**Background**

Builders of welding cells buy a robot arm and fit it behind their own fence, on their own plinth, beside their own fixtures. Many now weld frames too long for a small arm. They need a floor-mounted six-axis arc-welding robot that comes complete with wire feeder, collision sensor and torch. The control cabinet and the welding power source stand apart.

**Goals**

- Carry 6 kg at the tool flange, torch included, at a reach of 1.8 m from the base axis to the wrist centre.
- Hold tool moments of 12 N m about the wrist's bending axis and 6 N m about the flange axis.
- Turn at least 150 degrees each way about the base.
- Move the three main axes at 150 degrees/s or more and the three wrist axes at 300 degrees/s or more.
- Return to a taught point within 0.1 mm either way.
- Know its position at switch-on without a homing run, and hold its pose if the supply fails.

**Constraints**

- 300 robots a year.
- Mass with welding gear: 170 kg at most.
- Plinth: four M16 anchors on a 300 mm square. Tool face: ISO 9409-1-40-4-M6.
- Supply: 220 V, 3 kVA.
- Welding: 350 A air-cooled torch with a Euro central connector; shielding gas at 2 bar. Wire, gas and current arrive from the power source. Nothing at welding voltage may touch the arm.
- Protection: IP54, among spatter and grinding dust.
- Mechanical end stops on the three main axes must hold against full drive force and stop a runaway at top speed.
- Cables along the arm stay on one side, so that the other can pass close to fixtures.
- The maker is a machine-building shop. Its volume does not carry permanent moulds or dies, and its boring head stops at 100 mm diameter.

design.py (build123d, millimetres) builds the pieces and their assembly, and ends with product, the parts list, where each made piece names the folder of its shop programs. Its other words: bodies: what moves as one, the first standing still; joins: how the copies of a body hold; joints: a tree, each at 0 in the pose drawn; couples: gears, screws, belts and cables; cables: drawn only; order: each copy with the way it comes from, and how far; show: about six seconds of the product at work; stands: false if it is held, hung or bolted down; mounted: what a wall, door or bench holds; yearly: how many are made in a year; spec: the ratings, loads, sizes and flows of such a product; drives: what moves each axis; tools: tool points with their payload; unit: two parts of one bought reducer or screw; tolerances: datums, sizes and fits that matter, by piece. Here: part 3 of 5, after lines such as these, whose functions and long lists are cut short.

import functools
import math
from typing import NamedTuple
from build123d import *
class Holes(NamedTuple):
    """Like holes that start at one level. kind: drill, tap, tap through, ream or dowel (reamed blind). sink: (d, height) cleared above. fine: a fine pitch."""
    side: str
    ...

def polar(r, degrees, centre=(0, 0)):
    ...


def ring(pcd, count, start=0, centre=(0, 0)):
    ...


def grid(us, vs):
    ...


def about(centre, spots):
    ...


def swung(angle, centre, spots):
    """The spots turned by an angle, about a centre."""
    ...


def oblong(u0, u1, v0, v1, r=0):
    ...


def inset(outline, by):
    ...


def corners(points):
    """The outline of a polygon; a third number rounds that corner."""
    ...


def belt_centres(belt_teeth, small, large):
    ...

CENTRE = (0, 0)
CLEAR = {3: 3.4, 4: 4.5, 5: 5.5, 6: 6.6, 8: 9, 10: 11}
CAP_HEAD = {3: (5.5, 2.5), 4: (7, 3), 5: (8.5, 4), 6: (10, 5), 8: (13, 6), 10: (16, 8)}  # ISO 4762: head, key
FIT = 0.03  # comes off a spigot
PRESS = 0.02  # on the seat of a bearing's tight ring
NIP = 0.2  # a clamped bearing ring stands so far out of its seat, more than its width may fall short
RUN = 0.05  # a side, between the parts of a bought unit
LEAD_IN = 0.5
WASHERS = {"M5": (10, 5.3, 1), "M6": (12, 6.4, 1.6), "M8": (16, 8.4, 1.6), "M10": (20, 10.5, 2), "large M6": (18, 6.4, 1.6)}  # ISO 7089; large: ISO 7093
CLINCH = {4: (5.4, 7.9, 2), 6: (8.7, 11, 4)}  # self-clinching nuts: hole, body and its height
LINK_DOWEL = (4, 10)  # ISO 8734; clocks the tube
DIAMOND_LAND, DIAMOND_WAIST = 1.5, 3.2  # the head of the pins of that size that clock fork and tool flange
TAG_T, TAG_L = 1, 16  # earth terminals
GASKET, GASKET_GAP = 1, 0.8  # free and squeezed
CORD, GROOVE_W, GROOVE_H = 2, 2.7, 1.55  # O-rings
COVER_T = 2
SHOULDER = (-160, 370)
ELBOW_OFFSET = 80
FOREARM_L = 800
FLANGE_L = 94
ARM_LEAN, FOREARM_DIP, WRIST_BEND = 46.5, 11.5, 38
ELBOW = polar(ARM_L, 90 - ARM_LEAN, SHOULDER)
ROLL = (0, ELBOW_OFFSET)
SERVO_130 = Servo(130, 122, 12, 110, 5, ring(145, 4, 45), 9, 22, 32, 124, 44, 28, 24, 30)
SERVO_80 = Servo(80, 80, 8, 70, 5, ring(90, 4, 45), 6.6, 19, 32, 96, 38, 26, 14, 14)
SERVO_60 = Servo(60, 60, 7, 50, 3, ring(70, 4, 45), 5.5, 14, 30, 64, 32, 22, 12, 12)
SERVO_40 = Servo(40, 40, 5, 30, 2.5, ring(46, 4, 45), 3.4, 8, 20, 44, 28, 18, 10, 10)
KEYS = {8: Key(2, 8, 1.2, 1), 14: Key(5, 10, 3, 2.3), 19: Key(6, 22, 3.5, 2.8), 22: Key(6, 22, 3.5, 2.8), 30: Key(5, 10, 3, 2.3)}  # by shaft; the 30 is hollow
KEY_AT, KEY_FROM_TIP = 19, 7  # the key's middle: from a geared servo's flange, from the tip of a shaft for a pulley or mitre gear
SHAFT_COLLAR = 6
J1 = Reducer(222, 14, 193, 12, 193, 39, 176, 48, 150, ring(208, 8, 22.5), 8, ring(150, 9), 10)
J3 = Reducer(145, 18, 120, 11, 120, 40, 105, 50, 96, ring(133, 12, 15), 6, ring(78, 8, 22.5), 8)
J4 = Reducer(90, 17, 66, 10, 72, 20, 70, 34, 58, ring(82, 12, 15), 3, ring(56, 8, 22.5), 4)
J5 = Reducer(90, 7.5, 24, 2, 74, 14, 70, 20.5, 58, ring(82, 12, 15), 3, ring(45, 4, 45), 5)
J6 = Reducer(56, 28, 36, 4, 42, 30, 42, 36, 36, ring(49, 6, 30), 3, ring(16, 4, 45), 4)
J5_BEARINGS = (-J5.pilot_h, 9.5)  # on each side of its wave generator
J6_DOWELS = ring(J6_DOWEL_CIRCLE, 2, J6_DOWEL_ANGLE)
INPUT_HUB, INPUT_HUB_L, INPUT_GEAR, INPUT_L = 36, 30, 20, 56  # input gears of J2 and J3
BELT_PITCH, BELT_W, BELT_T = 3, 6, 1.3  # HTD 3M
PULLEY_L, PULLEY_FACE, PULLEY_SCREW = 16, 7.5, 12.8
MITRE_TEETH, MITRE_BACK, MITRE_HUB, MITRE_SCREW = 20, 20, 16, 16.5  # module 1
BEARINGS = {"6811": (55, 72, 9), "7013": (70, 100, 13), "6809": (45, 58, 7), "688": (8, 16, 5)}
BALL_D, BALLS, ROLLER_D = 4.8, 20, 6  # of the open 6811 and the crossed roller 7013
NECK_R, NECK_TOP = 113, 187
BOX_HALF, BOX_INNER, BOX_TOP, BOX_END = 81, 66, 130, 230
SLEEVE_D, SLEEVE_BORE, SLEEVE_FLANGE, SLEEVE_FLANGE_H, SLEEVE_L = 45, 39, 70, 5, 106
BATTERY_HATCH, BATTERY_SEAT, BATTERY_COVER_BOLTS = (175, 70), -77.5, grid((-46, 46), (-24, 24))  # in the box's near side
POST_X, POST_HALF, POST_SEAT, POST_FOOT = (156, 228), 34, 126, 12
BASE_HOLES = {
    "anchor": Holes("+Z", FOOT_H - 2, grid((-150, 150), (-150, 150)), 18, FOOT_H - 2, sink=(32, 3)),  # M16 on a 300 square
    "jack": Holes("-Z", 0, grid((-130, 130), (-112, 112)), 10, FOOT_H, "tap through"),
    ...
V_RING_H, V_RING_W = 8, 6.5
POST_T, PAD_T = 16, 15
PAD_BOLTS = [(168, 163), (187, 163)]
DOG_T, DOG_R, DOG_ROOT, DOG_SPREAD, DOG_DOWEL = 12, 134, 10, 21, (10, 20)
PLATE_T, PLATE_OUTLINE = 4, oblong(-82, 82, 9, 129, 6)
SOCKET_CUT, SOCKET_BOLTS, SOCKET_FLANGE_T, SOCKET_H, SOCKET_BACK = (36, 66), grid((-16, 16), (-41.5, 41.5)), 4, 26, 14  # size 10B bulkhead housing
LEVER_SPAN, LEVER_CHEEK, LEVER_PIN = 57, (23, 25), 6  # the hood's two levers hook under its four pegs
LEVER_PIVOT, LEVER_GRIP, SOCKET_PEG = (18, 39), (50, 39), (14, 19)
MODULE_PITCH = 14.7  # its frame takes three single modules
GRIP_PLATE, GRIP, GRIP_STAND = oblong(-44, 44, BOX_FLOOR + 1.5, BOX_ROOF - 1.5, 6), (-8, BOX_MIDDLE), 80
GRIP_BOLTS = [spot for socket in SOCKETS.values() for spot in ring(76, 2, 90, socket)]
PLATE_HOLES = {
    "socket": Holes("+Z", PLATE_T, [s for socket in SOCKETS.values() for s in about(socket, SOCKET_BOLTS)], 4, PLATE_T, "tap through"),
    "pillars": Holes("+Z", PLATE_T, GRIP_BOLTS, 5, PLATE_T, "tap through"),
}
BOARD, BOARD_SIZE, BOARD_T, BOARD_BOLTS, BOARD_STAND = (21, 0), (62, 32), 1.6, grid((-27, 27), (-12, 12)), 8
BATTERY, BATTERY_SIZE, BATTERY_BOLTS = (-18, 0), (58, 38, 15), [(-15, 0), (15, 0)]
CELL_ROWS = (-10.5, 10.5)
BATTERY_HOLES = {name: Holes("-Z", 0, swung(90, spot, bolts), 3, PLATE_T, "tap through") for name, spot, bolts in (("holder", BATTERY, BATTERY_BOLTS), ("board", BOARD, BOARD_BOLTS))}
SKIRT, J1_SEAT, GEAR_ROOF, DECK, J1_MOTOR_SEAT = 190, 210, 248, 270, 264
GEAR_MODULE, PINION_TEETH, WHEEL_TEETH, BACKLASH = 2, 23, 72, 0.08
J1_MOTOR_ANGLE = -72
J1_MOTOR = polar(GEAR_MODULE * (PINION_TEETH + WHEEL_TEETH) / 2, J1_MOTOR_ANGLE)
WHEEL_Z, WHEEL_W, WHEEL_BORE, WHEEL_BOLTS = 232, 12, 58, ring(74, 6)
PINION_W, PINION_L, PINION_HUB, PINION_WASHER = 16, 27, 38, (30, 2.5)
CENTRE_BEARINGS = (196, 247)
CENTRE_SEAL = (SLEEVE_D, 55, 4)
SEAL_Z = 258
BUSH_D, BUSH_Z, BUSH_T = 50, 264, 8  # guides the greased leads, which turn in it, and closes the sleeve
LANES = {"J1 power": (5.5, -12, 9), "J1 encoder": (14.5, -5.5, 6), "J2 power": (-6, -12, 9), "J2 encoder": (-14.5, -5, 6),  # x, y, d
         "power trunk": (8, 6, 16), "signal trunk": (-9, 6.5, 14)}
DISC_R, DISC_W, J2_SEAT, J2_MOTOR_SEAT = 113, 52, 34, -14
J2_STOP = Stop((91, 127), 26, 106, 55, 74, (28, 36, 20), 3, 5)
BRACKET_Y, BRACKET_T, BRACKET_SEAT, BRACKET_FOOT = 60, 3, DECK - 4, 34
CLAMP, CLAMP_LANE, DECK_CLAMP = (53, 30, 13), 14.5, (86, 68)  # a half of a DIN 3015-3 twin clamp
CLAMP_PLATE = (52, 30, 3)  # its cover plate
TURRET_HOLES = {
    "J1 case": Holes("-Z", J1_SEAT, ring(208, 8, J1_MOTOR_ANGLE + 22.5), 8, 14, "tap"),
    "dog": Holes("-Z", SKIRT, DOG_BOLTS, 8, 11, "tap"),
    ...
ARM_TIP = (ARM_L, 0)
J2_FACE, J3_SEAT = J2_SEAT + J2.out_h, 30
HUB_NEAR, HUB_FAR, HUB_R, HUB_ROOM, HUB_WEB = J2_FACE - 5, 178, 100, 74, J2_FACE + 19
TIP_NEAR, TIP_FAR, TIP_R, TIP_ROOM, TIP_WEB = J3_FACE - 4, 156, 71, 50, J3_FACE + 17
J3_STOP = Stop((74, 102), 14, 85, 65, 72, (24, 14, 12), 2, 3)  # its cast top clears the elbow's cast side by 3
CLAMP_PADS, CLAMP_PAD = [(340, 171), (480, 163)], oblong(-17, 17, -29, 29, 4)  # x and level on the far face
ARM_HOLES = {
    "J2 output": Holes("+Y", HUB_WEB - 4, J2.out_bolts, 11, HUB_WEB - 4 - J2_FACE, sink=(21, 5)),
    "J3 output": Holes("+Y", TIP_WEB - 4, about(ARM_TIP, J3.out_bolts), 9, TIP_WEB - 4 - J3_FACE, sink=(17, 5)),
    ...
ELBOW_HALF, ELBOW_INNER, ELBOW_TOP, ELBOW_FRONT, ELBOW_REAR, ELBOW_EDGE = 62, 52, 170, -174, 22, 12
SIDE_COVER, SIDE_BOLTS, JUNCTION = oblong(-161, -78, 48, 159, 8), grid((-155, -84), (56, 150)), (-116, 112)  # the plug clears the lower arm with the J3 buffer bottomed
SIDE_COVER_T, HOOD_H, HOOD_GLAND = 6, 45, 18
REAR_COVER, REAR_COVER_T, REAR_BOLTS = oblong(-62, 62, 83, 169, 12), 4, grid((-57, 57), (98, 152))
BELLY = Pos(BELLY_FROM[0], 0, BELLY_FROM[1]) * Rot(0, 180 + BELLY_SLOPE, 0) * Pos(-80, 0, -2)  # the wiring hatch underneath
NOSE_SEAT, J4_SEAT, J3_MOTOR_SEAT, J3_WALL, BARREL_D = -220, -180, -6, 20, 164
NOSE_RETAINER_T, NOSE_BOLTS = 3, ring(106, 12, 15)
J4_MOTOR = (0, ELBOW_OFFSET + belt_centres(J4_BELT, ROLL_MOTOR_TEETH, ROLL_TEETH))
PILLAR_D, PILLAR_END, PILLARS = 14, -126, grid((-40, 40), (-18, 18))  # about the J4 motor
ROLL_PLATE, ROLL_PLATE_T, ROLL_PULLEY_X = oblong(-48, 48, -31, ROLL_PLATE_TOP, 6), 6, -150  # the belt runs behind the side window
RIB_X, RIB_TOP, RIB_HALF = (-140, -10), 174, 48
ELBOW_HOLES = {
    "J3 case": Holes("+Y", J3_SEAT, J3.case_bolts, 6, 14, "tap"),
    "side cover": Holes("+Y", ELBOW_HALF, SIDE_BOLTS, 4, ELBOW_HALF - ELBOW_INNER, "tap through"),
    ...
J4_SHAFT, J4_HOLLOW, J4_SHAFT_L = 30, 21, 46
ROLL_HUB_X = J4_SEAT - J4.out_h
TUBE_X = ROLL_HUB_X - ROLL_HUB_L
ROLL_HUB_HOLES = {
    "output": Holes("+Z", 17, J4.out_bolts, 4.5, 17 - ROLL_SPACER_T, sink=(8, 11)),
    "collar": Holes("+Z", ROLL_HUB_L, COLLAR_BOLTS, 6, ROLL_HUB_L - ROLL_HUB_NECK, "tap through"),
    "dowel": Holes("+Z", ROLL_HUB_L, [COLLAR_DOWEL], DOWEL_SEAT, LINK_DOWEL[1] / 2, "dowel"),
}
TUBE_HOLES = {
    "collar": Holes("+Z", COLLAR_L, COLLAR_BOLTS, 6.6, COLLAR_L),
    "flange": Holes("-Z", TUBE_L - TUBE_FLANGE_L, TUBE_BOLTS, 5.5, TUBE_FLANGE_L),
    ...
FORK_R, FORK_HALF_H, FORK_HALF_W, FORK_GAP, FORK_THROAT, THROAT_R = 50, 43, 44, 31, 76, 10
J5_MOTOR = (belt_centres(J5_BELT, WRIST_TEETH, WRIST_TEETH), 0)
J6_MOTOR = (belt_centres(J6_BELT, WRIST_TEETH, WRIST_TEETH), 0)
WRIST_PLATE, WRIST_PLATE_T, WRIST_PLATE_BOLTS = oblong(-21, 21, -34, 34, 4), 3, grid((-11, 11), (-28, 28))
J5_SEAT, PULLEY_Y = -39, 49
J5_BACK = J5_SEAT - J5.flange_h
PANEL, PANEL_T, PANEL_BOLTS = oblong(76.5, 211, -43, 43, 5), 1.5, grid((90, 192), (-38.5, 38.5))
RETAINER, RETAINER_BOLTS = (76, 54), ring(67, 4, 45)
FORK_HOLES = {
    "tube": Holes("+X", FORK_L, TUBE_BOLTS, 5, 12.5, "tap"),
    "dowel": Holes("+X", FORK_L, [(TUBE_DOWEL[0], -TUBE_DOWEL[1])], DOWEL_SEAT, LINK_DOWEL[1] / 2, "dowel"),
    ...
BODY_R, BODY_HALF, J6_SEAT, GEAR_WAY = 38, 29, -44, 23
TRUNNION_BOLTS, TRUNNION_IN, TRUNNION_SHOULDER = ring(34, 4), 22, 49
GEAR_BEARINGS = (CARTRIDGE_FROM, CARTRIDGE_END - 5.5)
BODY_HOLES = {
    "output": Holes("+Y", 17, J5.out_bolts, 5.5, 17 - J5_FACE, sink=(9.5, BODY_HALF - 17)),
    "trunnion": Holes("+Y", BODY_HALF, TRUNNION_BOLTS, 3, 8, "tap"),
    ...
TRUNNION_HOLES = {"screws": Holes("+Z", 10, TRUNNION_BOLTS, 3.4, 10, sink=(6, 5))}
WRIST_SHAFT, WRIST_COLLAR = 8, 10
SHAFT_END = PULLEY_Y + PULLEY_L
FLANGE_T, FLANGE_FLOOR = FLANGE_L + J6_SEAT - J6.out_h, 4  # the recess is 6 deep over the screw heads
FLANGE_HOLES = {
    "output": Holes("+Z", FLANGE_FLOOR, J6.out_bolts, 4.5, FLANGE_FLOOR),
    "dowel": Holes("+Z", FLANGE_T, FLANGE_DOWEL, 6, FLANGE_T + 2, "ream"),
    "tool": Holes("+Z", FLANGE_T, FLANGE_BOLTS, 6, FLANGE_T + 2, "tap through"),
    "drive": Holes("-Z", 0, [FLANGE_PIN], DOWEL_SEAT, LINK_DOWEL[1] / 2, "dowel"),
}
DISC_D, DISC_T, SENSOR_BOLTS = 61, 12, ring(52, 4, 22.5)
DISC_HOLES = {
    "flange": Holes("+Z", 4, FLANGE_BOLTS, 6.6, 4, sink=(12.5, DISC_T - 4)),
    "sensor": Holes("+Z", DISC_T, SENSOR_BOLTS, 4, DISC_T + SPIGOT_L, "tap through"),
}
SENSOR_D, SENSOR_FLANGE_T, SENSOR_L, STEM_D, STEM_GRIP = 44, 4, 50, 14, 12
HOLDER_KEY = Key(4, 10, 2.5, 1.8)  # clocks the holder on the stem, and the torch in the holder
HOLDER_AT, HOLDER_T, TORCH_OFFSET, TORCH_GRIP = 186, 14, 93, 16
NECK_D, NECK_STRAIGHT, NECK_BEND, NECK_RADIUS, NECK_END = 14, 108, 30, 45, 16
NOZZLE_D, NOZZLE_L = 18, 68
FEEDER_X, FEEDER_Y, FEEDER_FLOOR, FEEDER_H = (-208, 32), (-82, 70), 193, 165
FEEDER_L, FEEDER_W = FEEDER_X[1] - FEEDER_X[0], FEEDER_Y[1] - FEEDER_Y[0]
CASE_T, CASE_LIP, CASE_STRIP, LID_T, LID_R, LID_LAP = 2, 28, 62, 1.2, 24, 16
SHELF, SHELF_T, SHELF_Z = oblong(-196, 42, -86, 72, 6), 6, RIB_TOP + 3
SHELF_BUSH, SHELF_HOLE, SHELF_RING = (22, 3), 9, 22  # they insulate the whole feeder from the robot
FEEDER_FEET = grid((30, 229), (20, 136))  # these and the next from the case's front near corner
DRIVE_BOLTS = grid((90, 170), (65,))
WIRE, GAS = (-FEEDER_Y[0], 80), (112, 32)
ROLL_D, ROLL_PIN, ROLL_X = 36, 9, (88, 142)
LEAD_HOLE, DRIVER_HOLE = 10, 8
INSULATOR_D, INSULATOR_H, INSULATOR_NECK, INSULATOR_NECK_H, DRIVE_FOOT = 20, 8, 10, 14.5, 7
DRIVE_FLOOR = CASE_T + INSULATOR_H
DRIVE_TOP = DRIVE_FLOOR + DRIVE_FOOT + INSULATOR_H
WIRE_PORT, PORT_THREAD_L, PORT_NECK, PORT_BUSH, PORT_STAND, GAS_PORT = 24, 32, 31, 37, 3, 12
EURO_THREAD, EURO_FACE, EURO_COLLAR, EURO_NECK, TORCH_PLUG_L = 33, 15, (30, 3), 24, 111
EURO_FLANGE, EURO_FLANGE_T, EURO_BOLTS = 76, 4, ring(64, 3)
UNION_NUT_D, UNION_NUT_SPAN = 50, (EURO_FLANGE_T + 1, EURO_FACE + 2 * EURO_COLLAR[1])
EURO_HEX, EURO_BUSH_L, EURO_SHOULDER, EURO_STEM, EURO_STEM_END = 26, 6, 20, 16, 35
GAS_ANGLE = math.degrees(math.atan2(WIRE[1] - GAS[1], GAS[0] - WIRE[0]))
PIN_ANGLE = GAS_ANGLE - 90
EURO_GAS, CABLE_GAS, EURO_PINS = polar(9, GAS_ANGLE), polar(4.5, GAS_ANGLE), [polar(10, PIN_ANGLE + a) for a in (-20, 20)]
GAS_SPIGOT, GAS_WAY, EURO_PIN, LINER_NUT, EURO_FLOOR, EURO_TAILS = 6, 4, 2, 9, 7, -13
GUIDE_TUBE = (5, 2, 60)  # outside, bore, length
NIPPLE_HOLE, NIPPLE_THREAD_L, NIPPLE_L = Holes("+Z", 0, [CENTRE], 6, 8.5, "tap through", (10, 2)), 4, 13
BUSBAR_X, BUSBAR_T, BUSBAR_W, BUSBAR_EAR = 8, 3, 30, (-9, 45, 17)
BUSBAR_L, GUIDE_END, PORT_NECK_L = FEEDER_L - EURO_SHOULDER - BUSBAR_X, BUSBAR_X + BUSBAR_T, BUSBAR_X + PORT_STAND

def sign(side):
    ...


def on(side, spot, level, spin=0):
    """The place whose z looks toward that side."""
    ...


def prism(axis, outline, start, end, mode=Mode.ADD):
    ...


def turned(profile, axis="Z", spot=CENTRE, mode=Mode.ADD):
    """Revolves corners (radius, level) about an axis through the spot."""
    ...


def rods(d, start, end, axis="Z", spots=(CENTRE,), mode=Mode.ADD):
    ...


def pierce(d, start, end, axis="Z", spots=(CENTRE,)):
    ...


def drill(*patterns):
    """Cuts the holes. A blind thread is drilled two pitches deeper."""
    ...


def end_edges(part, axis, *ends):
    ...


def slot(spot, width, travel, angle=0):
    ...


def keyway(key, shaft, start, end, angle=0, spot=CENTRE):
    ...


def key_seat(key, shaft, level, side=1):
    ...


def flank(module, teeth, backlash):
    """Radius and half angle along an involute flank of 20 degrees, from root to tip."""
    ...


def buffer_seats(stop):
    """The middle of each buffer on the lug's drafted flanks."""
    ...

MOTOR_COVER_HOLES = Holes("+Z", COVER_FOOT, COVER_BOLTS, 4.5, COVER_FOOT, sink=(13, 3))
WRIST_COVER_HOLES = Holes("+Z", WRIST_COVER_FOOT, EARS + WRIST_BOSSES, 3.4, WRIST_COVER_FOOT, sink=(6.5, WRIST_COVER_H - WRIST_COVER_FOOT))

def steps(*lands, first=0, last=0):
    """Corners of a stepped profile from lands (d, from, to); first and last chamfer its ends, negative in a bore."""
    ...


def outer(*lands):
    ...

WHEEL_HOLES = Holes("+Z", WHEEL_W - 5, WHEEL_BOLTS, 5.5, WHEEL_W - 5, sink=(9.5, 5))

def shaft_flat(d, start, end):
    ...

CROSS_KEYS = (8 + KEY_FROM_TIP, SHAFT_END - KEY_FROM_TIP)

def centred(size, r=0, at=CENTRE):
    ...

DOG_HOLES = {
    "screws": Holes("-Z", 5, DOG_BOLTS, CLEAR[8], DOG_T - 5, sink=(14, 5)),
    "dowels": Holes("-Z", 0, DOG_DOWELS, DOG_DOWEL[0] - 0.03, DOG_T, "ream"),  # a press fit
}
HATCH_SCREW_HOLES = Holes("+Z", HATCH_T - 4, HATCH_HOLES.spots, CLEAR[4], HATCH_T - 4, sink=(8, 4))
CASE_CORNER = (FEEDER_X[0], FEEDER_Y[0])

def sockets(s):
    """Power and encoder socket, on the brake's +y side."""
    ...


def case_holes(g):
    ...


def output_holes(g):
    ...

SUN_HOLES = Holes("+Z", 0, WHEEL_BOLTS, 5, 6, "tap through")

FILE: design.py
def make_centre_sun():
    """The hollow input gear of J1; the centre wheel sits on z = 0."""
    d, _, width = BEARINGS["6811"]
    low, high = (z - WHEEL_Z for z in CENTRE_BEARINGS)
    with BuildPart() as sun:
        turned(outer((d + PRESS, low, low + width), (59, low + width, low + width + 2), (70, low + width + 2, -6), (84, -6, 0), (WHEEL_BORE - FIT, 0, high), (d + PRESS, high, high + width))
               + steps((SLEEVE_D + 3, high + width, low)))
        drill(SUN_HOLES)
    return sun.part


def make_wave_case(g, way):
    race = g.core + 2 * RUN
    outside = steps((g.pilot - FIT, -g.pilot_h, 0), (g.flange, 0, g.flange_h), (g.body - FIT, g.flange_h, g.body_h), last=LEAD_IN)
    inside = steps((way, -g.pilot_h, 3), (race + 3, 3, 6), (race, 6, g.body_h))
    with BuildPart() as case:
        turned(outside + inside[::-1])
        drill(case_holes(g))
    return case.part


def make_wave_output(g, hollow=0):
    outside = steps((g.core + 2, 3.5, 6 - RUN), (g.core, 6 - RUN, g.body_h + RUN), (g.out - FIT, g.body_h + RUN, g.out_h), last=LEAD_IN)
    with BuildPart() as output:
        turned(outside + steps((g.core - 4, 3.5, 9), (hollow, 9, g.out_h))[::-1])
        drill(output_holes(g))
        if g is J5:
            pierce(BEARINGS["688"][1], 9, J5_BEARINGS[1] + 5)
            pierce(13, 9, J5_BEARINGS[1] + 6)
        if g is J6:
            pierce(LINK_DOWEL[0], g.out_h - LINK_DOWEL[1] / 2 - 0.5, g.out_h, spots=J6_DOWELS)
    return output.part


def make_wave_generator(g, shaft, length, hollow=0):
    with BuildPart() as generator:
        turned(steps((shaft, -length, 3.5), (g.core - 4 - 2 * RUN, 3.5, 9 - RUN), (hollow, 9 - RUN, -length), first=LEAD_IN))
        if g is J5:
            rods(WRIST_COLLAR, J5_BEARINGS[0] + 5, J5_BEARINGS[1])
            rods(shaft, J5_BEARINGS[1], J5_BEARINGS[1] + 5)
        if g is J6:  # this collar takes the thrust toward J5; mitre gear and spacer take the other way
            rods(WRIST_COLLAR, GEAR_BEARINGS[1] + 5 + J6_SEAT, 3.5)
        shaft_flat(shaft, -length, 12 - length)
        key_seat(KEYS[shaft], shaft, KEY_FROM_TIP - length, -1)
    return generator.part


# ---------------------------------------------------------------- bought: transmission
def pulley_r(teeth):
    return teeth * BELT_PITCH / math.pi / 2 - 0.38


def pulley_thread(shaft):
    return Holes("+X", shaft / 2 + 5, [(0, PULLEY_SCREW)], 3, 5.5, "tap through")


def make_pulley(teeth, shaft):
    r, top = pulley_r(teeth), 1 + PULLEY_FACE
    with BuildPart() as pulley:
        rods(2 * r, 1, top)
        pierce(1.8, 1, top, spots=ring(2 * r - 0.6, teeth))
        rods(2 * r + 4, 0, 1)
        rods(2 * r + 4, top, top + 1)
        rods(shaft + 10, top + 1, PULLEY_L)
        pierce(shaft, 0, PULLEY_L)
        keyway(KEYS[shaft], shaft, 0, PULLEY_L, 180)
        drill(pulley_thread(shaft))
    return pulley.part


def make_belt(belt_teeth, driven, driver):
    """From the driven pulley along +x; its teeth are left out"""
    path = [(0, 0, pulley_r(driven)), (belt_centres(belt_teeth, driver, driven), 0, pulley_r(driver))]
    low = 1 + (PULLEY_FACE - BELT_W) / 2
    with BuildPart() as belt:
        prism("Z", inset(path, -BELT_T), low, low + BELT_W)
        prism("Z", path, low, low + BELT_W, Mode.SUBTRACT)
    return belt.part


MITRE_THREAD = Holes("+X", MITRE_HUB / 2, [(0, MITRE_SCREW)], 3, 4.5, "tap through")


def make_mitre_gear():
    """The pitch cone's apex is the origin."""
    r, lean = MITRE_TEETH / 2, math.sqrt(0.5)
    side = flank(1, MITRE_TEETH / lean, 0.1)[::2]
    gap = [(rho * lean, 180 / MITRE_TEETH - a / lean) for rho, a in side]
    gap.append((gap[-1][0] + 0.4, gap[-1][1]))
    section = [(q, -a) for q, a in gap] + gap[::-1]
    tip, toe = (r + lean, r - lean), 0.7
    with BuildPart() as gear:
        turned([(WRIST_SHAFT / 2, 8), (6, 8), (tip[0] * toe, tip[1] * toe), tip, (MITRE_HUB / 2, 2 * r - MITRE_HUB / 2), (MITRE_HUB / 2, MITRE_BACK), (WRIST_SHAFT / 2, MITRE_BACK)])
        for k in range(MITRE_TEETH):
            heel = [Vector(*polar(q, a + 360 * (k + 0.5) / MITRE_TEETH), 2 * r - q) for q, a in section]
            loft([Face(Wire.make_polygon([p * (z / p.Z) for p in heel])) for z in (5, 13)], ruled=True, mode=Mode.SUBTRACT)
        keyway(KEYS[WRIST_SHAFT], WRIST_SHAFT, 0, MITRE_BACK, 180)
        drill(MITRE_THREAD)
    return gear.part


def make_bearing_ring(number, which):
    d, outside, width = BEARINGS[number]
    race, ball = d + (outside - d) * 0.32, (outside - d) * 0.3
    with BuildPart() as bearing:
        if which == "inner":
            turned(steps((race, 0, width * 0.3), (race + ball, width * 0.3, width * 0.7), (race, width * 0.7, width), (d, width, 0)))
        else:
            low, high = width * 0.3 - 0.02, width * 0.7 + 0.02
            turned(steps((race + ball / 2, 0, low), (race + ball + 0.04, low, high), (race + ball / 2, high, width), (outside, width, 0)))
    return bearing.part


def make_open_bearing_ring(number, which):
    """It has no seals, so grease passes between its balls; they are drawn on the inner ring."""
    d, outside, width = BEARINGS[number]
    pitch, wall = (d + outside) / 2, (outside - d) * 0.3
    with BuildPart() as bearing:
        if which == "inner":
            turned(steps((d + wall, 0, width), (d, width, 0)))
            with Locations((0, 0, width / 2)), PolarLocations(pitch / 2, BALLS):
                Sphere(BALL_D / 2)
        else:
            turned(steps((outside, 0, width), (outside - wall, width, 0)))
            with Locations((0, 0, width / 2)):
                Torus(pitch / 2, BALL_D / 2 + 0.02, mode=Mode.SUBTRACT)
    return bearing.part


def make_crossed_roller_ring(number, which):
    """Its rollers are drawn as a band on the inner ring."""
    d, outside, width = BEARINGS[number]
    pitch_r, middle, half = (d + outside) / 4, width / 2, ROLLER_D * math.sqrt(0.5)
    with BuildPart() as bearing:
        if which == "inner":
            rollers = [(pitch_r - 1, middle - half + 1), (pitch_r, middle - half), (pitch_r + half, middle), (pitch_r, middle + half), (pitch_r - 1, middle + half - 1)]
            turned([(d / 2, 0), (pitch_r - 1, 0), *rollers, (pitch_r - 1, width), (d / 2, width)])
        else:
            race = [(pitch_r + 1.02, middle - half + 1), (pitch_r + half + 0.02, middle), (pitch_r + 1.02, middle + half - 1)]
            turned([(outside / 2, 0), (race[0][0], 0), *race, (race[0][0], width), (outside / 2, width)])
    return bearing.part


WAVE_FLOOR = CENTRE_BEARINGS[1] + BEARINGS["6811"][2]


def make_wave_washer():
    """It preloads the centre gear's bearings, and is drawn 0.1 into both of its seats."""
    low, high, t = -0.1, SEAL_Z - WAVE_FLOOR + 0.1, 0.6
    wave = [(-36, low), (-28, low), (-6, high - t), (6, high - t), (28, low), (36, low)]
    with BuildPart() as washer:
        prism("Y", corners(wave + [(x, z + t) for x, z in wave[::-1]]), -36, 36)
        rods(71.4, low, high, mode=Mode.INTERSECT)
        pierce(64, low, high)
    return washer.part


def make_o_ring(mean_d):
    with BuildPart() as seal:
        Torus(mean_d / 2, CORD / 2)
    return seal.part


def pilot_seal(pilot):
    """Mean diameter of the O-ring in a pilot's groove."""
    return pilot - 2 * GROOVE_H + CORD


def make_lip_seal():
    r, outside, width = CENTRE_SEAL[0] / 2, CENTRE_SEAL[1] / 2 + 0.12, CENTRE_SEAL[2]
    with BuildPart() as seal:
        turned([(outside, 0), (outside, width), (r + 1, width), (r - 0.1, 1.2), (r + 1, 0.4), (r + 2.2, width - 1.2), (outside - 1.2, width - 1.2), (outside - 1.2, 0)])
    return seal.part


def make_v_ring():
    r, w, h = NECK_R, V_RING_W, V_RING_H
    with BuildPart() as seal:
        turned([(r - 0.7, 0), (r + w, 0), (r + w, 4), (r + 3, 4.5), (r + w + 2, h - 1), (r + w + 2, h + 0.1), (r - 0.7, 5)])
    return seal.part


# ---------------------------------------------------------------- bought: fasteners and fittings
def hexagon(across):
    return corners(ring(across / math.cos(math.radians(30)), 6))


@functools.cache
def make_screw(standard, m, length):
    head, key = CAP_HEAD[m]
    shank = [(0, -length), (m * 0.38, -length), (m / 2, m * 0.12 - length), (m / 2, 0)]
    with BuildPart() as screw:
        if standard == "ISO4762":
            turned([*shank, (head / 2, 0), (head / 2, m * 0.9), (head * 0.45, m), (0, m)])
            prism("Z", hexagon(key), m * 0.45, m, Mode.SUBTRACT)
        elif standard == "ISO7380":
            turned([*shank, (m * 0.95, 0), (m * 0.95, m * 0.1), (m * 0.6, m * 0.55, m / 3), (0, m * 0.55)])
            prism("Z", hexagon(m * 0.64), m * 0.2, m, Mode.SUBTRACT)
        else:
            turned([*shank, (0, 0)])
            prism("Z", hexagon(m / 2), -m / 2, 0, Mode.SUBTRACT)
    return screw.part


def make_dowel(d, length):
    with BuildPart() as dowel:
        turned([(0, 0), *outer((d, 0, length)), (0, length)])
    return dowel.part


def make_diamond_pin():
    """Its round shank is pressed in; its head bears only on the two lands, along y."""
    d, length = LINK_DOWEL
    u, v = DIAMOND_LAND / 2, math.sqrt(d**2 - DIAMOND_LAND**2) / 2
    relief = corners([(u, -d), (d, -d), (d, d), (u, d), (u, v), (DIAMOND_WAIST / 2, 0), (u, -v)])
    with BuildPart() as pin:
        turned([(0, 0), *outer((d, 0, length)), (0, length)])
        for angle in (0, 180):
            prism("Z", swung(angle, CENTRE, relief), length / 2, length, Mode.SUBTRACT)
    return pin.part


def make_washer(d, hole, t):
    with BuildPart() as washer:
        rods(d, 0, t)
        pierce(hole, 0, t)
    return washer.part


def make_clinch_nut(m):
    hole, body, height = CLINCH[m]
    with BuildPart() as nut:
        turned(steps((hole, -0.9, 0), (body, 0, height), (m, height, -0.9)))
    return nut.part


def make_earth_terminal():
    with BuildPart() as terminal:
        prism("Z", [(0, 0, 4), (6, 0, 2.5)], 0, TAG_T)
        rods(4, TAG_T, TAG_L, spots=[(6.2, 0)])
        pierce(4.3, 0, TAG_T)
    return terminal.part


def make_buffer(stop):
    height = stop.buffer[2]
    with BuildPart() as buffer:
        prism("Z", centred(stop.buffer, 3), 0, height)
        fillet(end_edges(buffer, Axis.Z, -1), 1)
        drill(Holes("+Z", stop.floor, [CENTRE], CLEAR[stop.m], stop.floor, sink=(CAP_HEAD[stop.m][0] + 1, height)))
    return buffer.part


def make_standoff(m, across, length):
    with BuildPart() as standoff:
        prism("Z", hexagon(across), 0, length)
        rods(m, -PLATE_T, 0)
        pierce(m, length - 2 * m, length)
    return standoff.part


TRUNKS = {"power trunk": CLAMP_LANE, "signal trunk": -CLAMP_LANE}  # where each lies in a clamp and enters the elbow's plug


def make_clamp_half():
    """The trunks run along y, at z = 0."""
    with BuildPart() as half:
        prism("Z", centred(CLAMP, 2), 0, CLAMP[2])
        for name, x in TRUNKS.items():
            pierce(LANES[name][2], -CLAMP[1], CLAMP[1], "Y", [(x, 0)])
        pierce(CLEAR[8], 0, CLAMP[2])
    return half.part


def make_clamp_plate():
    with BuildPart() as plate:
        prism("Z", centred(CLAMP_PLATE, 2), 0, CLAMP_PLATE[2])
        pierce(CLEAR[8], 0, CLAMP_PLATE[2])
    return plate.part


def make_lock_nut(m, across, height):
    with BuildPart() as nut:
        prism("Z", hexagon(across), 0, height)
        pierce(m, 0, height)
    return nut.part


def make_grommet(wall, tail, head, lead):
    with BuildPart() as grommet:
        turned(steps((LEAD_HOLE + 0.5, -tail, wall), (head, wall, wall + 2.5), (lead + 0.2, wall + 2.5, -tail), first=1))
    return grommet.part


MODULES = {  # single modules: the spots and size of their contacts
    "3 x 40 A + 4 x 10 A 830 V": [(grid((-10.5, 0, 10.5), (0,)), 4), (grid((-5, 5), (-4.5, 4.5)), 1.6)],
    "8 x 16 A 400 V": [(grid((-10, 0, 10), (-4, 4)) + grid((-5, 5), (0,)), 2.5)],
    "17 x 10 A 160 V": [(grid((-12.5, -7.5, -2.5, 2.5, 7.5, 12.5), (-4, 4)) + grid((-10, -5, 0, 5, 10), (0,)), 1.6)],
    "25 x 4 A 50 V": [(grid((-10, -5, 0, 5, 10), (-5, -2.5, 0, 2.5, 5)), 1)],
}
HEAVY_MODULE, POWER_MODULE, BRAKE_MODULE, SIGNAL_MODULE = MODULES
INSERTS = {"power": (HEAVY_MODULE, POWER_MODULE, HEAVY_MODULE), "signal": (SIGNAL_MODULE, BRAKE_MODULE, SIGNAL_MODULE), "elbow": (POWER_MODULE, POWER_MODULE, SIGNAL_MODULE)}


def lever_pins(spot, span):
    rods(LEVER_PIN, -span / 2, span / 2, "X", [(end * spot[0], spot[1]) for end in (-1, 1)])


def make_socket(kind):
    """A bulkhead housing with its four pegs and its insert."""
    with BuildPart() as socket:
        prism("Z", centred((43, 93), 4), 0, SOCKET_FLANGE_T)
        prism("Z", centred((43, 73), 5), SOCKET_FLANGE_T, SOCKET_H)
        lever_pins(SOCKET_PEG, LEVER_SPAN)
        prism("Z", centred((35, 65), 2), 18, SOCKET_H, Mode.SUBTRACT)
        prism("Z", centred((34, 64), 2), -SOCKET_BACK, 0)
        for k, module in enumerate(INSERTS[kind]):
            for spots, d in MODULES[module]:
                pierce(d, 10, 18, spots=about((0, MODULE_PITCH * (1 - k)), spots))
        pierce(CLEAR[4], 0, SOCKET_FLANGE_T, spots=SOCKET_BOLTS)
    return socket.part


def make_elbow_plug():
    """The hood, with both levers shut and a gland for each trunk."""
    top = SOCKET_H + HOOD_H
    with BuildPart() as plug:
        prism("Z", centred((43, 73), 5), SOCKET_H, top)
        fillet(end_edges(plug, Axis.Z, -1), 4)
        lever_pins(LEVER_PIVOT, LEVER_SPAN)
        for end, side in grid((-1, 1), (-1, 1)):
            cheek = [side * x for x in LEVER_CHEEK]
            prism("X", [(end * y, z, LEVER_PIN) for y, z in (SOCKET_PEG, LEVER_GRIP, LEVER_PIVOT)][::end], *cheek)
            prism("X", slot((end * SOCKET_PEG[0] / 2, SOCKET_PEG[1]), LEVER_PIN + 2 * RUN, SOCKET_PEG[0]), *cheek, Mode.SUBTRACT)
        lever_pins(LEVER_GRIP, 2 * LEVER_CHEEK[0])
        prism("Z", centred((34.8, 64.8), 2), 18, SOCKET_H)
        for y in TRUNKS.values():
            prism("Z", about((0, y), hexagon(27)), top, top + 6)
            turned([(0, top), (12, top), (12, top + HOOD_GLAND, 3), (0, top + HOOD_GLAND)], spot=(0, y))
    return plug.part


CELL_D, CELL_L = 14.4, 50


def make_battery_holder():
    with BuildPart() as holder:
        prism("Z", centred(BATTERY_SIZE, 2), 0, BATTERY_SIZE[2] - 3)
        pierce(CELL_D, -CELL_L / 2, CELL_L / 2, "X", [(v, 9) for v in CELL_ROWS])
        drill(Holes("+Z", 3, BATTERY_BOLTS, CLEAR[3], 3, sink=(6, 10)))
    return holder.part


def make_cell():
    with BuildPart() as cell:
        turned([(0, 0), *steps((CELL_D, 0, CELL_L - 1), (5, CELL_L - 1, CELL_L)), (0, CELL_L)])
    return cell.part


# ---------------------------------------------------------------- bought: welding gear
STEM_END = HOLDER_AT + HOLDER_T - FLANGE_L - DISC_T
STEM_SHOULDER = STEM_END - HOLDER_T


def make_collision_sensor():
    r = SENSOR_D / 2
    with BuildPart() as sensor:
        turned([(0, -2), (9.95, -2), (9.95, 0), (DISC_D / 2 - 0.5, 0), (DISC_D / 2 - 0.5, SENSOR_FLANGE_T), (r - 3, SENSOR_FLANGE_T), (r - 3, 10), (r, 10),
                (r, SENSOR_L, 3), (12, SENSOR_L), (10, SENSOR_L + 8), (STEM_D / 2, SENSOR_L + 8), (STEM_D / 2, STEM_SHOULDER),
                (STEM_GRIP / 2, STEM_SHOULDER), (STEM_GRIP / 2, STEM_END), (0, STEM_END)])
        key_seat(HOLDER_KEY, STEM_GRIP, STEM_END - HOLDER_T / 2)
        pierce(CLEAR[4], 0, SENSOR_FLANGE_T, spots=SENSOR_BOLTS)
    return sensor.part


NECK_TIP = Pos(-NECK_RADIUS, 0, NECK_STRAIGHT) * Rot(0, -NECK_BEND, 0) * Pos(NECK_RADIUS, 0, NECK_END)


def make_torch_neck():
    """The holder grips it from z = 0; it bends toward -x."""
    r = NECK_D / 2
    with BuildPart() as neck:
        turned([(0, -30), (r, -30), (TORCH_GRIP / 2, -28), (TORCH_GRIP / 2, HOLDER_T), (9, HOLDER_T), (9, HOLDER_T + 4), (r, HOLDER_T + 6), (r, NECK_STRAIGHT), (0, NECK_STRAIGHT)])
        revolve(neck.faces().sort_by(Axis.Z)[-1], Axis((-NECK_RADIUS, 0, NECK_STRAIGHT), (0, -1, 0)), NECK_BEND)
        with Locations(NECK_TIP):
            Cylinder(r, NECK_END, align=(Align.CENTER, Align.CENTER, Align.MAX))
        key_seat(HOLDER_KEY, TORCH_GRIP, HOLDER_T / 2, -1)
    return neck.part


def make_gas_diffuser():
    with BuildPart() as diffuser:
        turned(steps((NECK_D, 0, 14), (10, 14, 38), (6, 38, 30), (3, 30, 0)))
        pierce(2, -6, 6, "X", [(0, 22)])
    return diffuser.part


def make_contact_tip():
    with BuildPart() as tip:
        turned([(0.6, 30), (3, 30), (3, 38), (4, 38), (4, 58), (2.5, NOZZLE_L - 1), (0.6, NOZZLE_L - 1)])
    return tip.part


def make_gas_nozzle():
    with BuildPart() as nozzle:
        turned([(NECK_D / 2, 0), (NOZZLE_D / 2, 0), (NOZZLE_D / 2, NOZZLE_L - 14), (7.5, NOZZLE_L), (6, NOZZLE_L), (NECK_D / 2, NOZZLE_L - 14)])
    return nozzle.part


def make_feed_plate():
    """The wire drive's frame, placed as the case is: foot, plate, wire guides, roll pins and pressure knobs."""
    y, z = WIRE
    with BuildPart() as frame:
        prism("Y", corners([(44, DRIVE_FLOOR), (186, DRIVE_FLOOR), (186, z + 46, 16), (44, z + 46, 16)]), y + 8, y + 18)
        prism("Z", oblong(48, 182, y - 28, y + 10, 4), DRIVE_FLOOR, DRIVE_FLOOR + DRIVE_FOOT)
        pierce(INSULATOR_NECK, DRIVE_FLOOR, DRIVE_FLOOR + DRIVE_FOOT, spots=DRIVE_BOLTS)
        for start, end in ((44, 64), (109, 121), (166, 186)):
            prism("Y", oblong(start, end, z - 8, z + 8, 2), y - 8, y + 8)
        rods(32, 184, FEEDER_L - GUIDE_END, "X", [WIRE])
        pierce(2, 0, FEEDER_L, "X", [WIRE])
        pierce(GUIDE_TUBE[0] + 0.5, 0, GUIDE_TUBE[2] - EURO_FLOOR, "X", [WIRE])
        pierce(WIRE_PORT, FEEDER_L - PORT_THREAD_L, FEEDER_L, "X", [WIRE])
        rods(ROLL_PIN - FIT, y - 8.1, y + 8, "Y", FEED_ROLLS)
        drill(ROLL_PIN_HOLES)
        pierce(CLEAR[5], y + 8, y + 18, "Y", FEED_MOTOR_HOLES.spots)
        rods(8, z + 40, z + 56, spots=[(x, y + 13) for x in ROLL_X])
        rods(20, z + 56, z + 74, spots=[(x, y + 13) for x in ROLL_X])
    return frame.part


FEED_ROLLS = grid(ROLL_X, (WIRE[1] - ROLL_D / 2 - 0.25, WIRE[1] + ROLL_D / 2 + 0.25))
FEED_GEAR = (sum(ROLL_X) / 2, WIRE[1] - 8)
ROLL_PIN_HOLES = Holes("-Y", WIRE[0] - 8.1, FEED_ROLLS, 6, 12, "tap through")
FEED_MOTOR_HOLES = Holes("-Y", WIRE[0] + 18, ring(50, 2, 90, FEED_GEAR), 5, 12, "tap through")


def make_feed_motor():
    y, z = WIRE
    with BuildPart() as motor:
        rods(64, y + 18, y + 58, "Y", [FEED_GEAR])
        rods(44, 100, 222, "X", [(y + 42, z + 30)])
        drill(FEED_MOTOR_HOLES)
    return motor.part


def make_feed_roll():
    r = ROLL_D / 2
    with BuildPart() as roll:
        turned([(ROLL_PIN / 2, -8), (r, -8), (r, -0.6), (r - 0.6, 0), (r, 0.6), (r, 5), (9, 5), (9, 8), (ROLL_PIN / 2, 8)])
        pierce(2.4, -8, -4, spots=ring(ROLL_D, 24))
    return roll.part


NIPPLE_SEAT = Rot(0, 0, GAS_ANGLE) * on("+X", (0, EURO_TAILS), PORT_NECK / 2 - 0.5)


def pin_block(mode):
    """The insulator of the two control contacts; their tails come out at its side."""
    prism("Z", [(*spot, 2.5) for spot in EURO_PINS], EURO_TAILS - 2, EURO_FACE, mode)
    prism("Z", swung(PIN_ANGLE, CENTRE, oblong(10, PORT_BUSH / 2 - 0.5, -3, 3)), EURO_TAILS - 2, 0, mode)


def make_torch_socket():
    with BuildPart() as socket:
        rods(EURO_STEM, -EURO_STEM_END, -EURO_SHOULDER)
        rods(PORT_NECK, -EURO_SHOULDER, -EURO_BUSH_L)
        prism("Z", hexagon(EURO_HEX), -EURO_BUSH_L, EURO_FLANGE_T)
        rods(EURO_THREAD, EURO_FLANGE_T, EURO_FACE)
        chamfer(end_edges(socket, Axis.Z, 0, -1), LEAD_IN)
        pin_block(Mode.SUBTRACT)
        pierce(GUIDE_TUBE[0] + 2 * RUN, -EURO_STEM_END, EURO_FLOOR)
        pierce(LINER_NUT + 2 * RUN, EURO_FLOOR, EURO_FACE)
        pierce(GAS_SPIGOT, EURO_FLOOR, EURO_FACE, spots=[EURO_GAS])
        pierce(GAS_WAY, EURO_TAILS, EURO_FLOOR, spots=[EURO_GAS])
        with Locations(NIPPLE_SEAT):
            drill(NIPPLE_HOLE)
    return socket.part


def make_socket_flange():
    with BuildPart() as flange:
        turned([(0, -EURO_BUSH_L), *steps((PORT_BUSH, -EURO_BUSH_L, 0), (EURO_FLANGE, 0, EURO_FLANGE_T), last=1), (0, EURO_FLANGE_T)])
        prism("Z", hexagon(EURO_HEX), -EURO_BUSH_L, EURO_FLANGE_T, Mode.SUBTRACT)
        pin_block(Mode.ADD)
        pierce(EURO_PIN, EURO_FLOOR, EURO_FACE, spots=EURO_PINS)
        pierce(CLEAR[4], 0, EURO_FLANGE_T, spots=EURO_BOLTS)
    return flange.part

def make_torch_plug():
    """The O-ring of its gas spigot and the sleeves of its two pins are not drawn"""
    collar, nut_end, tips, cross = EURO_FACE + EURO_COLLAR[1], UNION_NUT_SPAN[1], EURO_FLOOR + 1, 44
    with BuildPart() as plug:
        turned([(1, tips), *steps((LINER_NUT, tips, EURO_FACE), (EURO_COLLAR[0], EURO_FACE, collar), (EURO_NECK, collar, nut_end + 5), first=LEAD_IN),
                (17, nut_end + 5), (19, 43, 8), (12, 61), (9, TORCH_PLUG_L), (1, TORCH_PLUG_L)])
        rods(GAS_SPIGOT - FIT, tips, EURO_FACE, spots=[EURO_GAS])
        rods(EURO_PIN - FIT, tips + 1, EURO_FACE, spots=EURO_PINS)
        pierce(GAS_WAY, tips, cross, spots=[EURO_GAS])
        prism("Z", [(*spot, GAS_WAY / 2 + 0.5) for spot in (EURO_GAS, CABLE_GAS)], cross, cross + GAS_WAY, Mode.SUBTRACT)
        pierce(GAS_WAY, cross + GAS_WAY, TORCH_PLUG_L, spots=[CABLE_GAS])
    return plug.part


def make_union_nut():
    r, (start, end), collar = UNION_NUT_D / 2, UNION_NUT_SPAN, EURO_FACE + EURO_COLLAR[1]
    with BuildPart() as nut:
        turned([(r, start), (r, collar, 3), (r - 6, end), *steps((EURO_NECK + 0.4, end, collar), (EURO_THREAD, collar, start))])
        pierce(6, start, end, spots=ring(UNION_NUT_D + 3, 10))
    return nut.part


def make_gas_nipple():
    with BuildPart() as nipple:
        rods(NIPPLE_HOLE.d, -NIPPLE_THREAD_L, NIPPLE_L)
        prism("Z", hexagon(8), 0, 4)
        pierce(GAS_WAY - 0.5, -NIPPLE_THREAD_L, NIPPLE_L)
    return nipple.part


def make_wire_inlet():
    with BuildPart() as inlet:
        rods(WIRE_PORT, -PORT_THREAD_L, 0)
        rods(PORT_NECK, -PORT_NECK_L, 0)
        prism("Z", hexagon(36), 0, 6)
        rods(14, 6, 18)
        pierce(3, -PORT_THREAD_L, 18)
    return inlet.part


def make_gas_valve():
    with BuildPart() as valve:
        prism("Z", centred((22, 22), 2), -34, 0)
        rods(26, -40, -11, "X", [(0, -18)])
        rods(GAS_PORT, 0, 16)
        rods(7, -44, -34)
        pierce(4, -44, 16)
    return valve.part


# ---------------------------------------------------------------- where the links and drives stand
FLOOR = Location()
ARM = Pos(SHOULDER[0], 0, SHOULDER[1]) * Rot(0, ARM_LEAN - 90, 0)
HOUSING = Pos(ELBOW[0], 0, ELBOW[1]) * Rot(0, -FOREARM_DIP, 0)
FORK = HOUSING * Pos(-FOREARM_L, 0, ELBOW_OFFSET)
HAND = FORK * Rot(0, -WRIST_BEND, 0)
TOOL = HAND * on("-X", CENTRE, -FLANGE_L, -90)
HOLDER = TOOL * Pos(0, 0, HOLDER_AT - FLANGE_L)
TORCH = HOLDER * Pos(TORCH_OFFSET, 0, 0)
CASE = HOUSING * Pos(*CASE_CORNER, FEEDER_FLOOR)
PLATE = on("+X", CENTRE, BOX_END + GASKET_GAP)
GRIP_FRAME = PLATE * Pos(0, 0, -GRIP_STAND - PLATE_T)
BATTERY_LID = on("-Y", BATTERY_HATCH, BATTERY_SEAT - GASKET_GAP)
BOARD_FRAME = BATTERY_LID * on("-Z", BOARD, -BOARD_STAND, -90)
BATTERY_FRAME = BATTERY_LID * on("-Z", BATTERY, 0, -90)
GRIP_BUSH = GRIP_FRAME * on("-Z", GRIP, (PLATE_T + BUSH_T) / 2, -90)
BRACKET = Pos(0, BRACKET_Y, BRACKET_SEAT)
BUFFERS = {stop: [ARM * seat for seat in buffer_seats(stop)] for stop in (J2_STOP, J3_STOP)}
CLAMPS = [on("+Z", DECK_CLAMP, BRACKET_SEAT + CLAMP[2]), *[ARM * on("+Y", (x, 0), level + CLAMP[2], -90) for x, level in CLAMP_PADS]]
HUB = HOUSING * on("-X", ROLL, ROLL_HUB_X)
TUBE = HOUSING * on("-X", ROLL, TUBE_X)
TRUNNION = HAND * on("+Y", CENTRE, BODY_HALF)
CROSS = HAND * on("+Y", CENTRE, 0)
SUN = on("+Z", CENTRE, WHEEL_Z, J1_MOTOR_ANGLE + 180 / WHEEL_TEETH)
PINION = on("+Z", J1_MOTOR, J1_MOTOR_SEAT - SHAFT_COLLAR - PINION_L, J1_MOTOR_ANGLE + 180)
REDUCERS = {1: on("-Z", CENTRE, J1_SEAT), 2: on("+Y", SHOULDER, J2_SEAT), 3: HOUSING * on("+Y", CENTRE, J3_SEAT),
            4: HOUSING * on("-X", ROLL, J4_SEAT), 5: FORK * on("+Y", CENTRE, J5_BACK), 6: HAND * on("-X", CENTRE, J6_SEAT)}
J1_CASE = REDUCERS[1] * Rot(0, 0, -J1_MOTOR_ANGLE)
OUTPUTS = {**REDUCERS, 2: ARM * on("+Y", CENTRE, J2_SEAT), 3: ARM * on("+Y", ARM_TIP, J3_SEAT), 5: HAND * on("+Y", CENTRE, J5_BACK)}
MOTORS = {1: on("-Z", J1_MOTOR, J1_MOTOR_SEAT, 90 - J1_MOTOR_ANGLE), 2: on("+Y", SHOULDER, J2_MOTOR_SEAT, 180), 3: HOUSING * on("+Y", CENTRE, J3_MOTOR_SEAT, 90),
          4: HOUSING * on("-X", J4_MOTOR, PILLAR_END + ROLL_PLATE_T, -90), 5: FORK * on("-Y", J5_MOTOR, -FORK_HALF_W), 6: FORK * on("+Y", J6_MOTOR, FORK_HALF_W, 180)}
ROTORS = {**MOTORS, 1: MOTORS[1] * Rot(0, 0, 90), 4: MOTORS[4] * Rot(0, 0, 90)}
SERVOS = {1: SERVO_130, 2: SERVO_130, 3: SERVO_80, 4: SERVO_60, 5: SERVO_40, 6: SERVO_40}
PLUG_TURNS = {1: -90, 2: 180, 3: -90, 4: -90, 5: 0, 6: 180}
PLUGS = {n: [MOTORS[n] * on("+Y", spot, s.can / 2, PLUG_TURNS[n]) for spot in sockets(s)] for n, s in SERVOS.items()}
J6_AXIS = HAND * on("-X", CENTRE, 0)
MESH = Rot(0, 0, 180 / MITRE_TEETH)
MITRES = [CROSS, J6_AXIS * MESH]
SHAFT_BEARINGS = [CROSS * Pos(0, 0, TRUNNION_IN), CROSS * on("-Z", CENTRE, FORK_HALF_W), *[J6_AXIS * Pos(0, 0, z) for z in GEAR_BEARINGS]]
WRIST_PULLEYS = [FORK * on("-Y", CENTRE, -PULLEY_Y), FORK * on("-Y", J5_MOTOR, -PULLEY_Y), CROSS * Pos(0, 0, PULLEY_Y), FORK * on("+Y", J6_MOTOR, PULLEY_Y, 180)]
ROLL_PULLEYS = [HOUSING * on("+X", spot, ROLL_PULLEY_X) for spot in (ROLL, J4_MOTOR)]
ARM_LIDS = [ARM * on("+Y", CENTRE, HUB_FAR + GASKET_GAP), ARM * on("+Y", ARM_TIP, TIP_FAR + GASKET_GAP)]
SIDE_LID = ELBOW_HALF + GASKET_GAP + SIDE_COVER_T
REAR_LID = HOUSING * on("+X", CENTRE, ELBOW_REAR + GASKET_GAP)
BELLY_LID = HOUSING * BELLY * Pos(0, 0, GASKET_GAP)
FORK_LID = FORK * Pos(0, 0, FORK_HALF_H + GASKET_GAP)
BULKHEAD = HOUSING * on("+Y", JUNCTION, SIDE_LID)
WRIST_SIDES = [FORK * on("-Y", CENTRE, -FORK_HALF_W - GASKET_GAP), FORK * on("+Y", CENTRE, FORK_HALF_W + GASKET_GAP)]
MOTOR_COVER = HOUSING * on("-Y", CENTRE, -ELBOW_HALF - GASKET_GAP)
SQUEEZED = Pos(0, 0, -(GASKET + GASKET_GAP) / 2)
GAS_INLET, WIRE_INLET = CASE * on("+X", GAS, FEEDER_L - CASE_T), CASE * on("+X", WIRE, FEEDER_L + PORT_STAND)
FRONT, EURO, FRONT_EAR = CASE * on("+X", CENTRE, 0), CASE * on("-X", WIRE, 0), CASE * on("+X", WIRE, EURO_SHOULDER + BUSBAR_T)
NIPPLE = EURO * NIPPLE_SEAT
NUT_H = 5


def up(height):
    return Pos(0, 0, height)


def heads(frame, h, grip=0):
    """The places of screws in those holes, their heads that far above them."""
    return [frame * on(h.side, spot, h.level) * up(grip) for spot in h.spots]


def in_shaft(frame, shaft, level, key=None, angle=180):
    """The place of a key in a shaft along the frame's z."""
    return frame * Rot(0, 0, angle) * Pos(shaft / 2 - (key or KEYS[shaft]).in_shaft, 0, level)


KEY_PLACES = {
    "Key": [in_shaft(ROTORS[n], SERVOS[n].shaft, KEY_AT, angle=0) for n in (1, 2, 3)],
    "Roll key": [in_shaft(REDUCERS[4], J4_SHAFT, KEY_FROM_TIP - J4_SHAFT_L), in_shaft(ROTORS[4], SERVO_60.shaft, SERVO_60.shaft_l - KEY_FROM_TIP)],
    "Wrist key": [in_shaft(frame, WRIST_SHAFT, level) for frame, level in (
        (REDUCERS[5], KEY_FROM_TIP - SHAFT_END - J5_BACK), (ROTORS[5], SERVO_40.shaft_l - KEY_FROM_TIP), (CROSS, CROSS_KEYS[1]),
        (ROTORS[6], SERVO_40.shaft_l - KEY_FROM_TIP), *((mitre, CROSS_KEYS[0]) for mitre in MITRES))],
    "Holder key": [in_shaft(HOLDER, STEM_GRIP, HOLDER_T / 2, HOLDER_KEY, 0), in_shaft(TORCH, TORCH_GRIP, HOLDER_T / 2, HOLDER_KEY)],
}
HUB_PIN, FORK_PIN = [place for frame, h in ((HUB, ROLL_HUB_HOLES["dowel"]), (FORK, FORK_HOLES["dowel"])) for place in heads(frame, h, -h.depth)]
SHELF_TOP = SHELF_Z + SHELF_T - RIB_TOP
EARTHS = heads(FLOOR, BASE_HOLES["earth"]) + heads(HOUSING, ELBOW_HOLES["earth"])
SEATED = {  # washers: size, places
    "J2 output washer": ("M10", heads(ARM, ARM_HOLES["J2 output"])),
    "J3 output washer": ("M8", heads(ARM, ARM_HOLES["J3 output"])),
    "Clamp washer": ("M8", [place * up(CLAMP[2] + CLAMP_PLATE[2]) for place in CLAMPS]),
    "Collar washer": ("M6", heads(TUBE, TUBE_HOLES["collar"])),
    "Fork washer": ("M5", heads(TUBE, TUBE_HOLES["flange"])),
    "Disc washer": ("M6", heads(TOOL, DISC_HOLES["flange"])),
    "Shelf washer": ("large M6", heads(HOUSING, ELBOW_HOLES["feeder"], SHELF_TOP + SHELF_BUSH[1])),
    "Foot washer": ("M6", [CASE * on("+Z", s, CASE_T) for s in FEEDER_FEET]),
    "Drive washer": ("large M6", [CASE * on("+Z", s, DRIVE_TOP) for s in DRIVE_BOLTS]),
}


def on_washers(name):
    size, places = SEATED[name]
    return [place * up(WASHERS[size][2]) for place in places]


CAP, BUTTON, GRUB, PLUG = "ISO4762", "ISO7380", "ISO4026", "DIN906"
# Cap screws are class 12.9. Every screw goes in with medium thread locker, which also seals holes that are tapped through.
# On the aged aluminium links they sit on washers and are tightened to 6 (M5), 10 (M6), 28 (M8) and 55 N m (M10): 150 MPa at most on the seats.
# Screws that clamp plastics take less. Clamp screws: 8 N m, 3 MPa under the cover plate and 8 between the halves.
# Shelf, wire drive and disc screws: 3 N m, 13 MPa on the laminate under a large washer and 32 on the disc.
SCREWS = {  # standard, thread, length, places
    "Sleeve screw": (CAP, 4, 12, heads(FLOOR, BASE_HOLES["sleeve"], SLEEVE_FLANGE_H)),
    "J1 output screw": (CAP, 10, 35, heads(FLOOR, BASE_HOLES["output"])),
    "Base cover screw": (BUTTON, 4, 10, heads(FLOOR, BASE_HOLES["cover"], COVER_T)),
    "Plate screw": (CAP, 5, 12, heads(FLOOR, BASE_HOLES["plate"], GASKET_GAP + PLATE_T)),
    "Socket screw": (CAP, 4, 8, heads(PLATE, PLATE_HOLES["socket"], SOCKET_FLANGE_T)),
    "Board screw": (BUTTON, 3, 6, [BOARD_FRAME * on("+Z", s, BOARD_T) for s in BOARD_BOLTS] + heads(BATTERY_LID, BATTERY_HOLES["holder"], 3)),
    "Battery cover screw": (BUTTON, 4, 12, heads(FLOOR, BASE_HOLES["battery cover"], GASKET_GAP + PLATE_T)),
    "Grip plate screw": (BUTTON, 5, 10, [GRIP_FRAME * on("-Z", s, 0) for s in GRIP_BOLTS]),
    "Cradle screw": (CAP, 10, 30, heads(FLOOR, BASE_HOLES["post"], POST_FOOT)),
    "Pad screw": (BUTTON, 5, 20, [on(side, s, sign(side) * (POST_T / 2 + PAD_T)) for side in ("-Y", "+Y") for s in PAD_BOLTS]),
    "Drain plug": (PLUG, 10, 8, heads(FLOOR, BASE_HOLES["drain plug"])),
    "J1 case screw": (CAP, 8, 25, heads(J1_CASE, case_holes(J1))),
    "Wheel screw": (CAP, 5, 12, heads(SUN, WHEEL_HOLES)),
    "Pinion screw": (BUTTON, 5, 12, [PINION * on("-Z", CENTRE, -PINION_WASHER[1])]),
    "J1 motor screw": (CAP, 8, 22, heads(FLOOR, TURRET_HOLES["J1 motor"], SERVO_130.flange)),
    "Dog screw": (CAP, 8, 16, heads(up(SKIRT - DOG_T), DOG_HOLES["screws"])),
    "Clamp screw": (CAP, 8, 45, on_washers("Clamp washer")),
    "Bracket screw": (CAP, 6, 12, heads(FLOOR, TURRET_HOLES["bracket"], BRACKET_T)),
    "J1 grease plug": (PLUG, 8, 8, heads(FLOOR, TURRET_HOLES["J1 grease"])),
    "J2 grease plug": (PLUG, 8, 8, heads(FLOOR, TURRET_HOLES["J2 grease"])),
    "J2 case screw": (CAP, 8, 45, heads(FLOOR, TURRET_HOLES["J2 case"])),
    "J2 motor screw": (CAP, 8, 25, heads(FLOOR, TURRET_HOLES["J2 motor"], SERVO_130.flange)),
    "Input gear screw": (CAP, 5, 40, [ROTORS[n] * up(SHAFT_COLLAR + INPUT_L) for n in (2, 3)]),
    "J2 output screw": (CAP, 10, 35, on_washers("J2 output washer")),
    "J3 output screw": (CAP, 8, 30, on_washers("J3 output washer")),
    "Arm grease plug": (PLUG, 8, 8, heads(ARM, ARM_HOLES["J2 grease"]) + heads(ARM, ARM_HOLES["J3 grease"])),
    "Elbow grease plug": (PLUG, 8, 8, heads(HOUSING, ELBOW_HOLES["J3 grease"])),
    "Earth screw": (CAP, 4, 6, [tag * up(TAG_T) for tag in EARTHS]),
    "Arm cover screw": (BUTTON, 4, 10, heads(ARM, ARM_HOLES["hub cover"], GASKET_GAP + COVER_T) + heads(ARM, ARM_HOLES["tip cover"], GASKET_GAP + COVER_T)),
    "J2 buffer screw": (CAP, J2_STOP.m, 12, [place * up(J2_STOP.floor) for place in BUFFERS[J2_STOP]]),
    "J3 buffer screw": (CAP, J3_STOP.m, 8, [place * up(J3_STOP.floor) for place in BUFFERS[J3_STOP]]),
    "J3 case screw": (CAP, 6, 30, heads(REDUCERS[3], case_holes(J3))),
    "J3 motor screw": (CAP, 6, 20, heads(HOUSING, ELBOW_HOLES["J3 motor"], SERVO_80.flange)),
    "Motor cover screw": (CAP, 4, 16, heads(MOTOR_COVER, MOTOR_COVER_HOLES)),
    "Side cover screw": (BUTTON, 4, 16, heads(HOUSING, ELBOW_HOLES["side cover"], GASKET_GAP + SIDE_COVER_T)),
    "Connector screw": (CAP, 4, 10, [BULKHEAD * on("+Z", s, SOCKET_FLANGE_T) for s in SOCKET_BOLTS]),
    "Rear cover screw": (BUTTON, 4, 12, heads(HOUSING, ELBOW_HOLES["rear cover"], GASKET_GAP + REAR_COVER_T)),
    "Hatch screw": (CAP, 4, 14, heads(BELLY_LID, HATCH_SCREW_HOLES)),
    "J4 case screw": (CAP, 3, 25, heads(REDUCERS[4], case_holes(J4))),
    "J4 motor screw": (CAP, 5, 12, [MOTORS[4] * on("-Z", s, -SERVO_60.flange) for s in SERVO_60.bolts]),
    "J4 plate screw": (CAP, 5, 16, heads(HOUSING, ELBOW_HOLES["pillar"], ROLL_PLATE_T)),
    "Draw screw": (CAP, 3, 16, heads(HOUSING, ELBOW_HOLES["draw screw"])),
    "J4 output screw": (CAP, 4, 25, heads(HUB, ROLL_HUB_HOLES["output"])),
    "Nose screw": (CAP, 3, 10, heads(HOUSING, ELBOW_HOLES["nose retainer"], NIP + NOSE_RETAINER_T)),
    "Collar screw": (CAP, 6, 30, on_washers("Collar washer")),
    "Fork screw": (CAP, 5, 22, on_washers("Fork washer")),
    "Wrist motor screw": (CAP, 3, 8, [MOTORS[n] * on("-Z", s, -SERVO_40.flange) for n in (5, 6) for s in SERVO_40.bolts]),
    "Wrist plate screw": (BUTTON, 4, 12, heads(FORK, FORK_HOLES["J5 plate"], WRIST_PLATE_T) + heads(FORK, FORK_HOLES["J6 plate"], WRIST_PLATE_T)),
    "J5 case screw": (CAP, 3, 12, heads(REDUCERS[5], case_holes(J5))),
    "Retainer screw": (BUTTON, 3, 8, [FORK * on("+Y", s, FORK_HALF_W + COVER_T) for s in RETAINER_BOLTS]),
    "Belt cover screw": (CAP, 3, 12, [place for side in WRIST_SIDES for place in heads(side, WRIST_COVER_HOLES)]),
    "Panel screw": (BUTTON, 3, 8, heads(FORK, FORK_HOLES["panel"], GASKET_GAP + PANEL_T)),
    "J5 output screw": (CAP, 5, 50, heads(HAND, BODY_HOLES["output"])),
    "Trunnion screw": (CAP, 3, 16, heads(TRUNNION, TRUNNION_HOLES["screws"])),
    "Wrist grease plug": (PLUG, 8, 8, heads(HAND, BODY_HOLES["grease"])),
    "J6 case screw": (CAP, 3, 35, heads(REDUCERS[6], case_holes(J6))),
    "J6 output screw": (CAP, 4, 12, heads(TOOL * up(-FLANGE_T), FLANGE_HOLES["output"])),
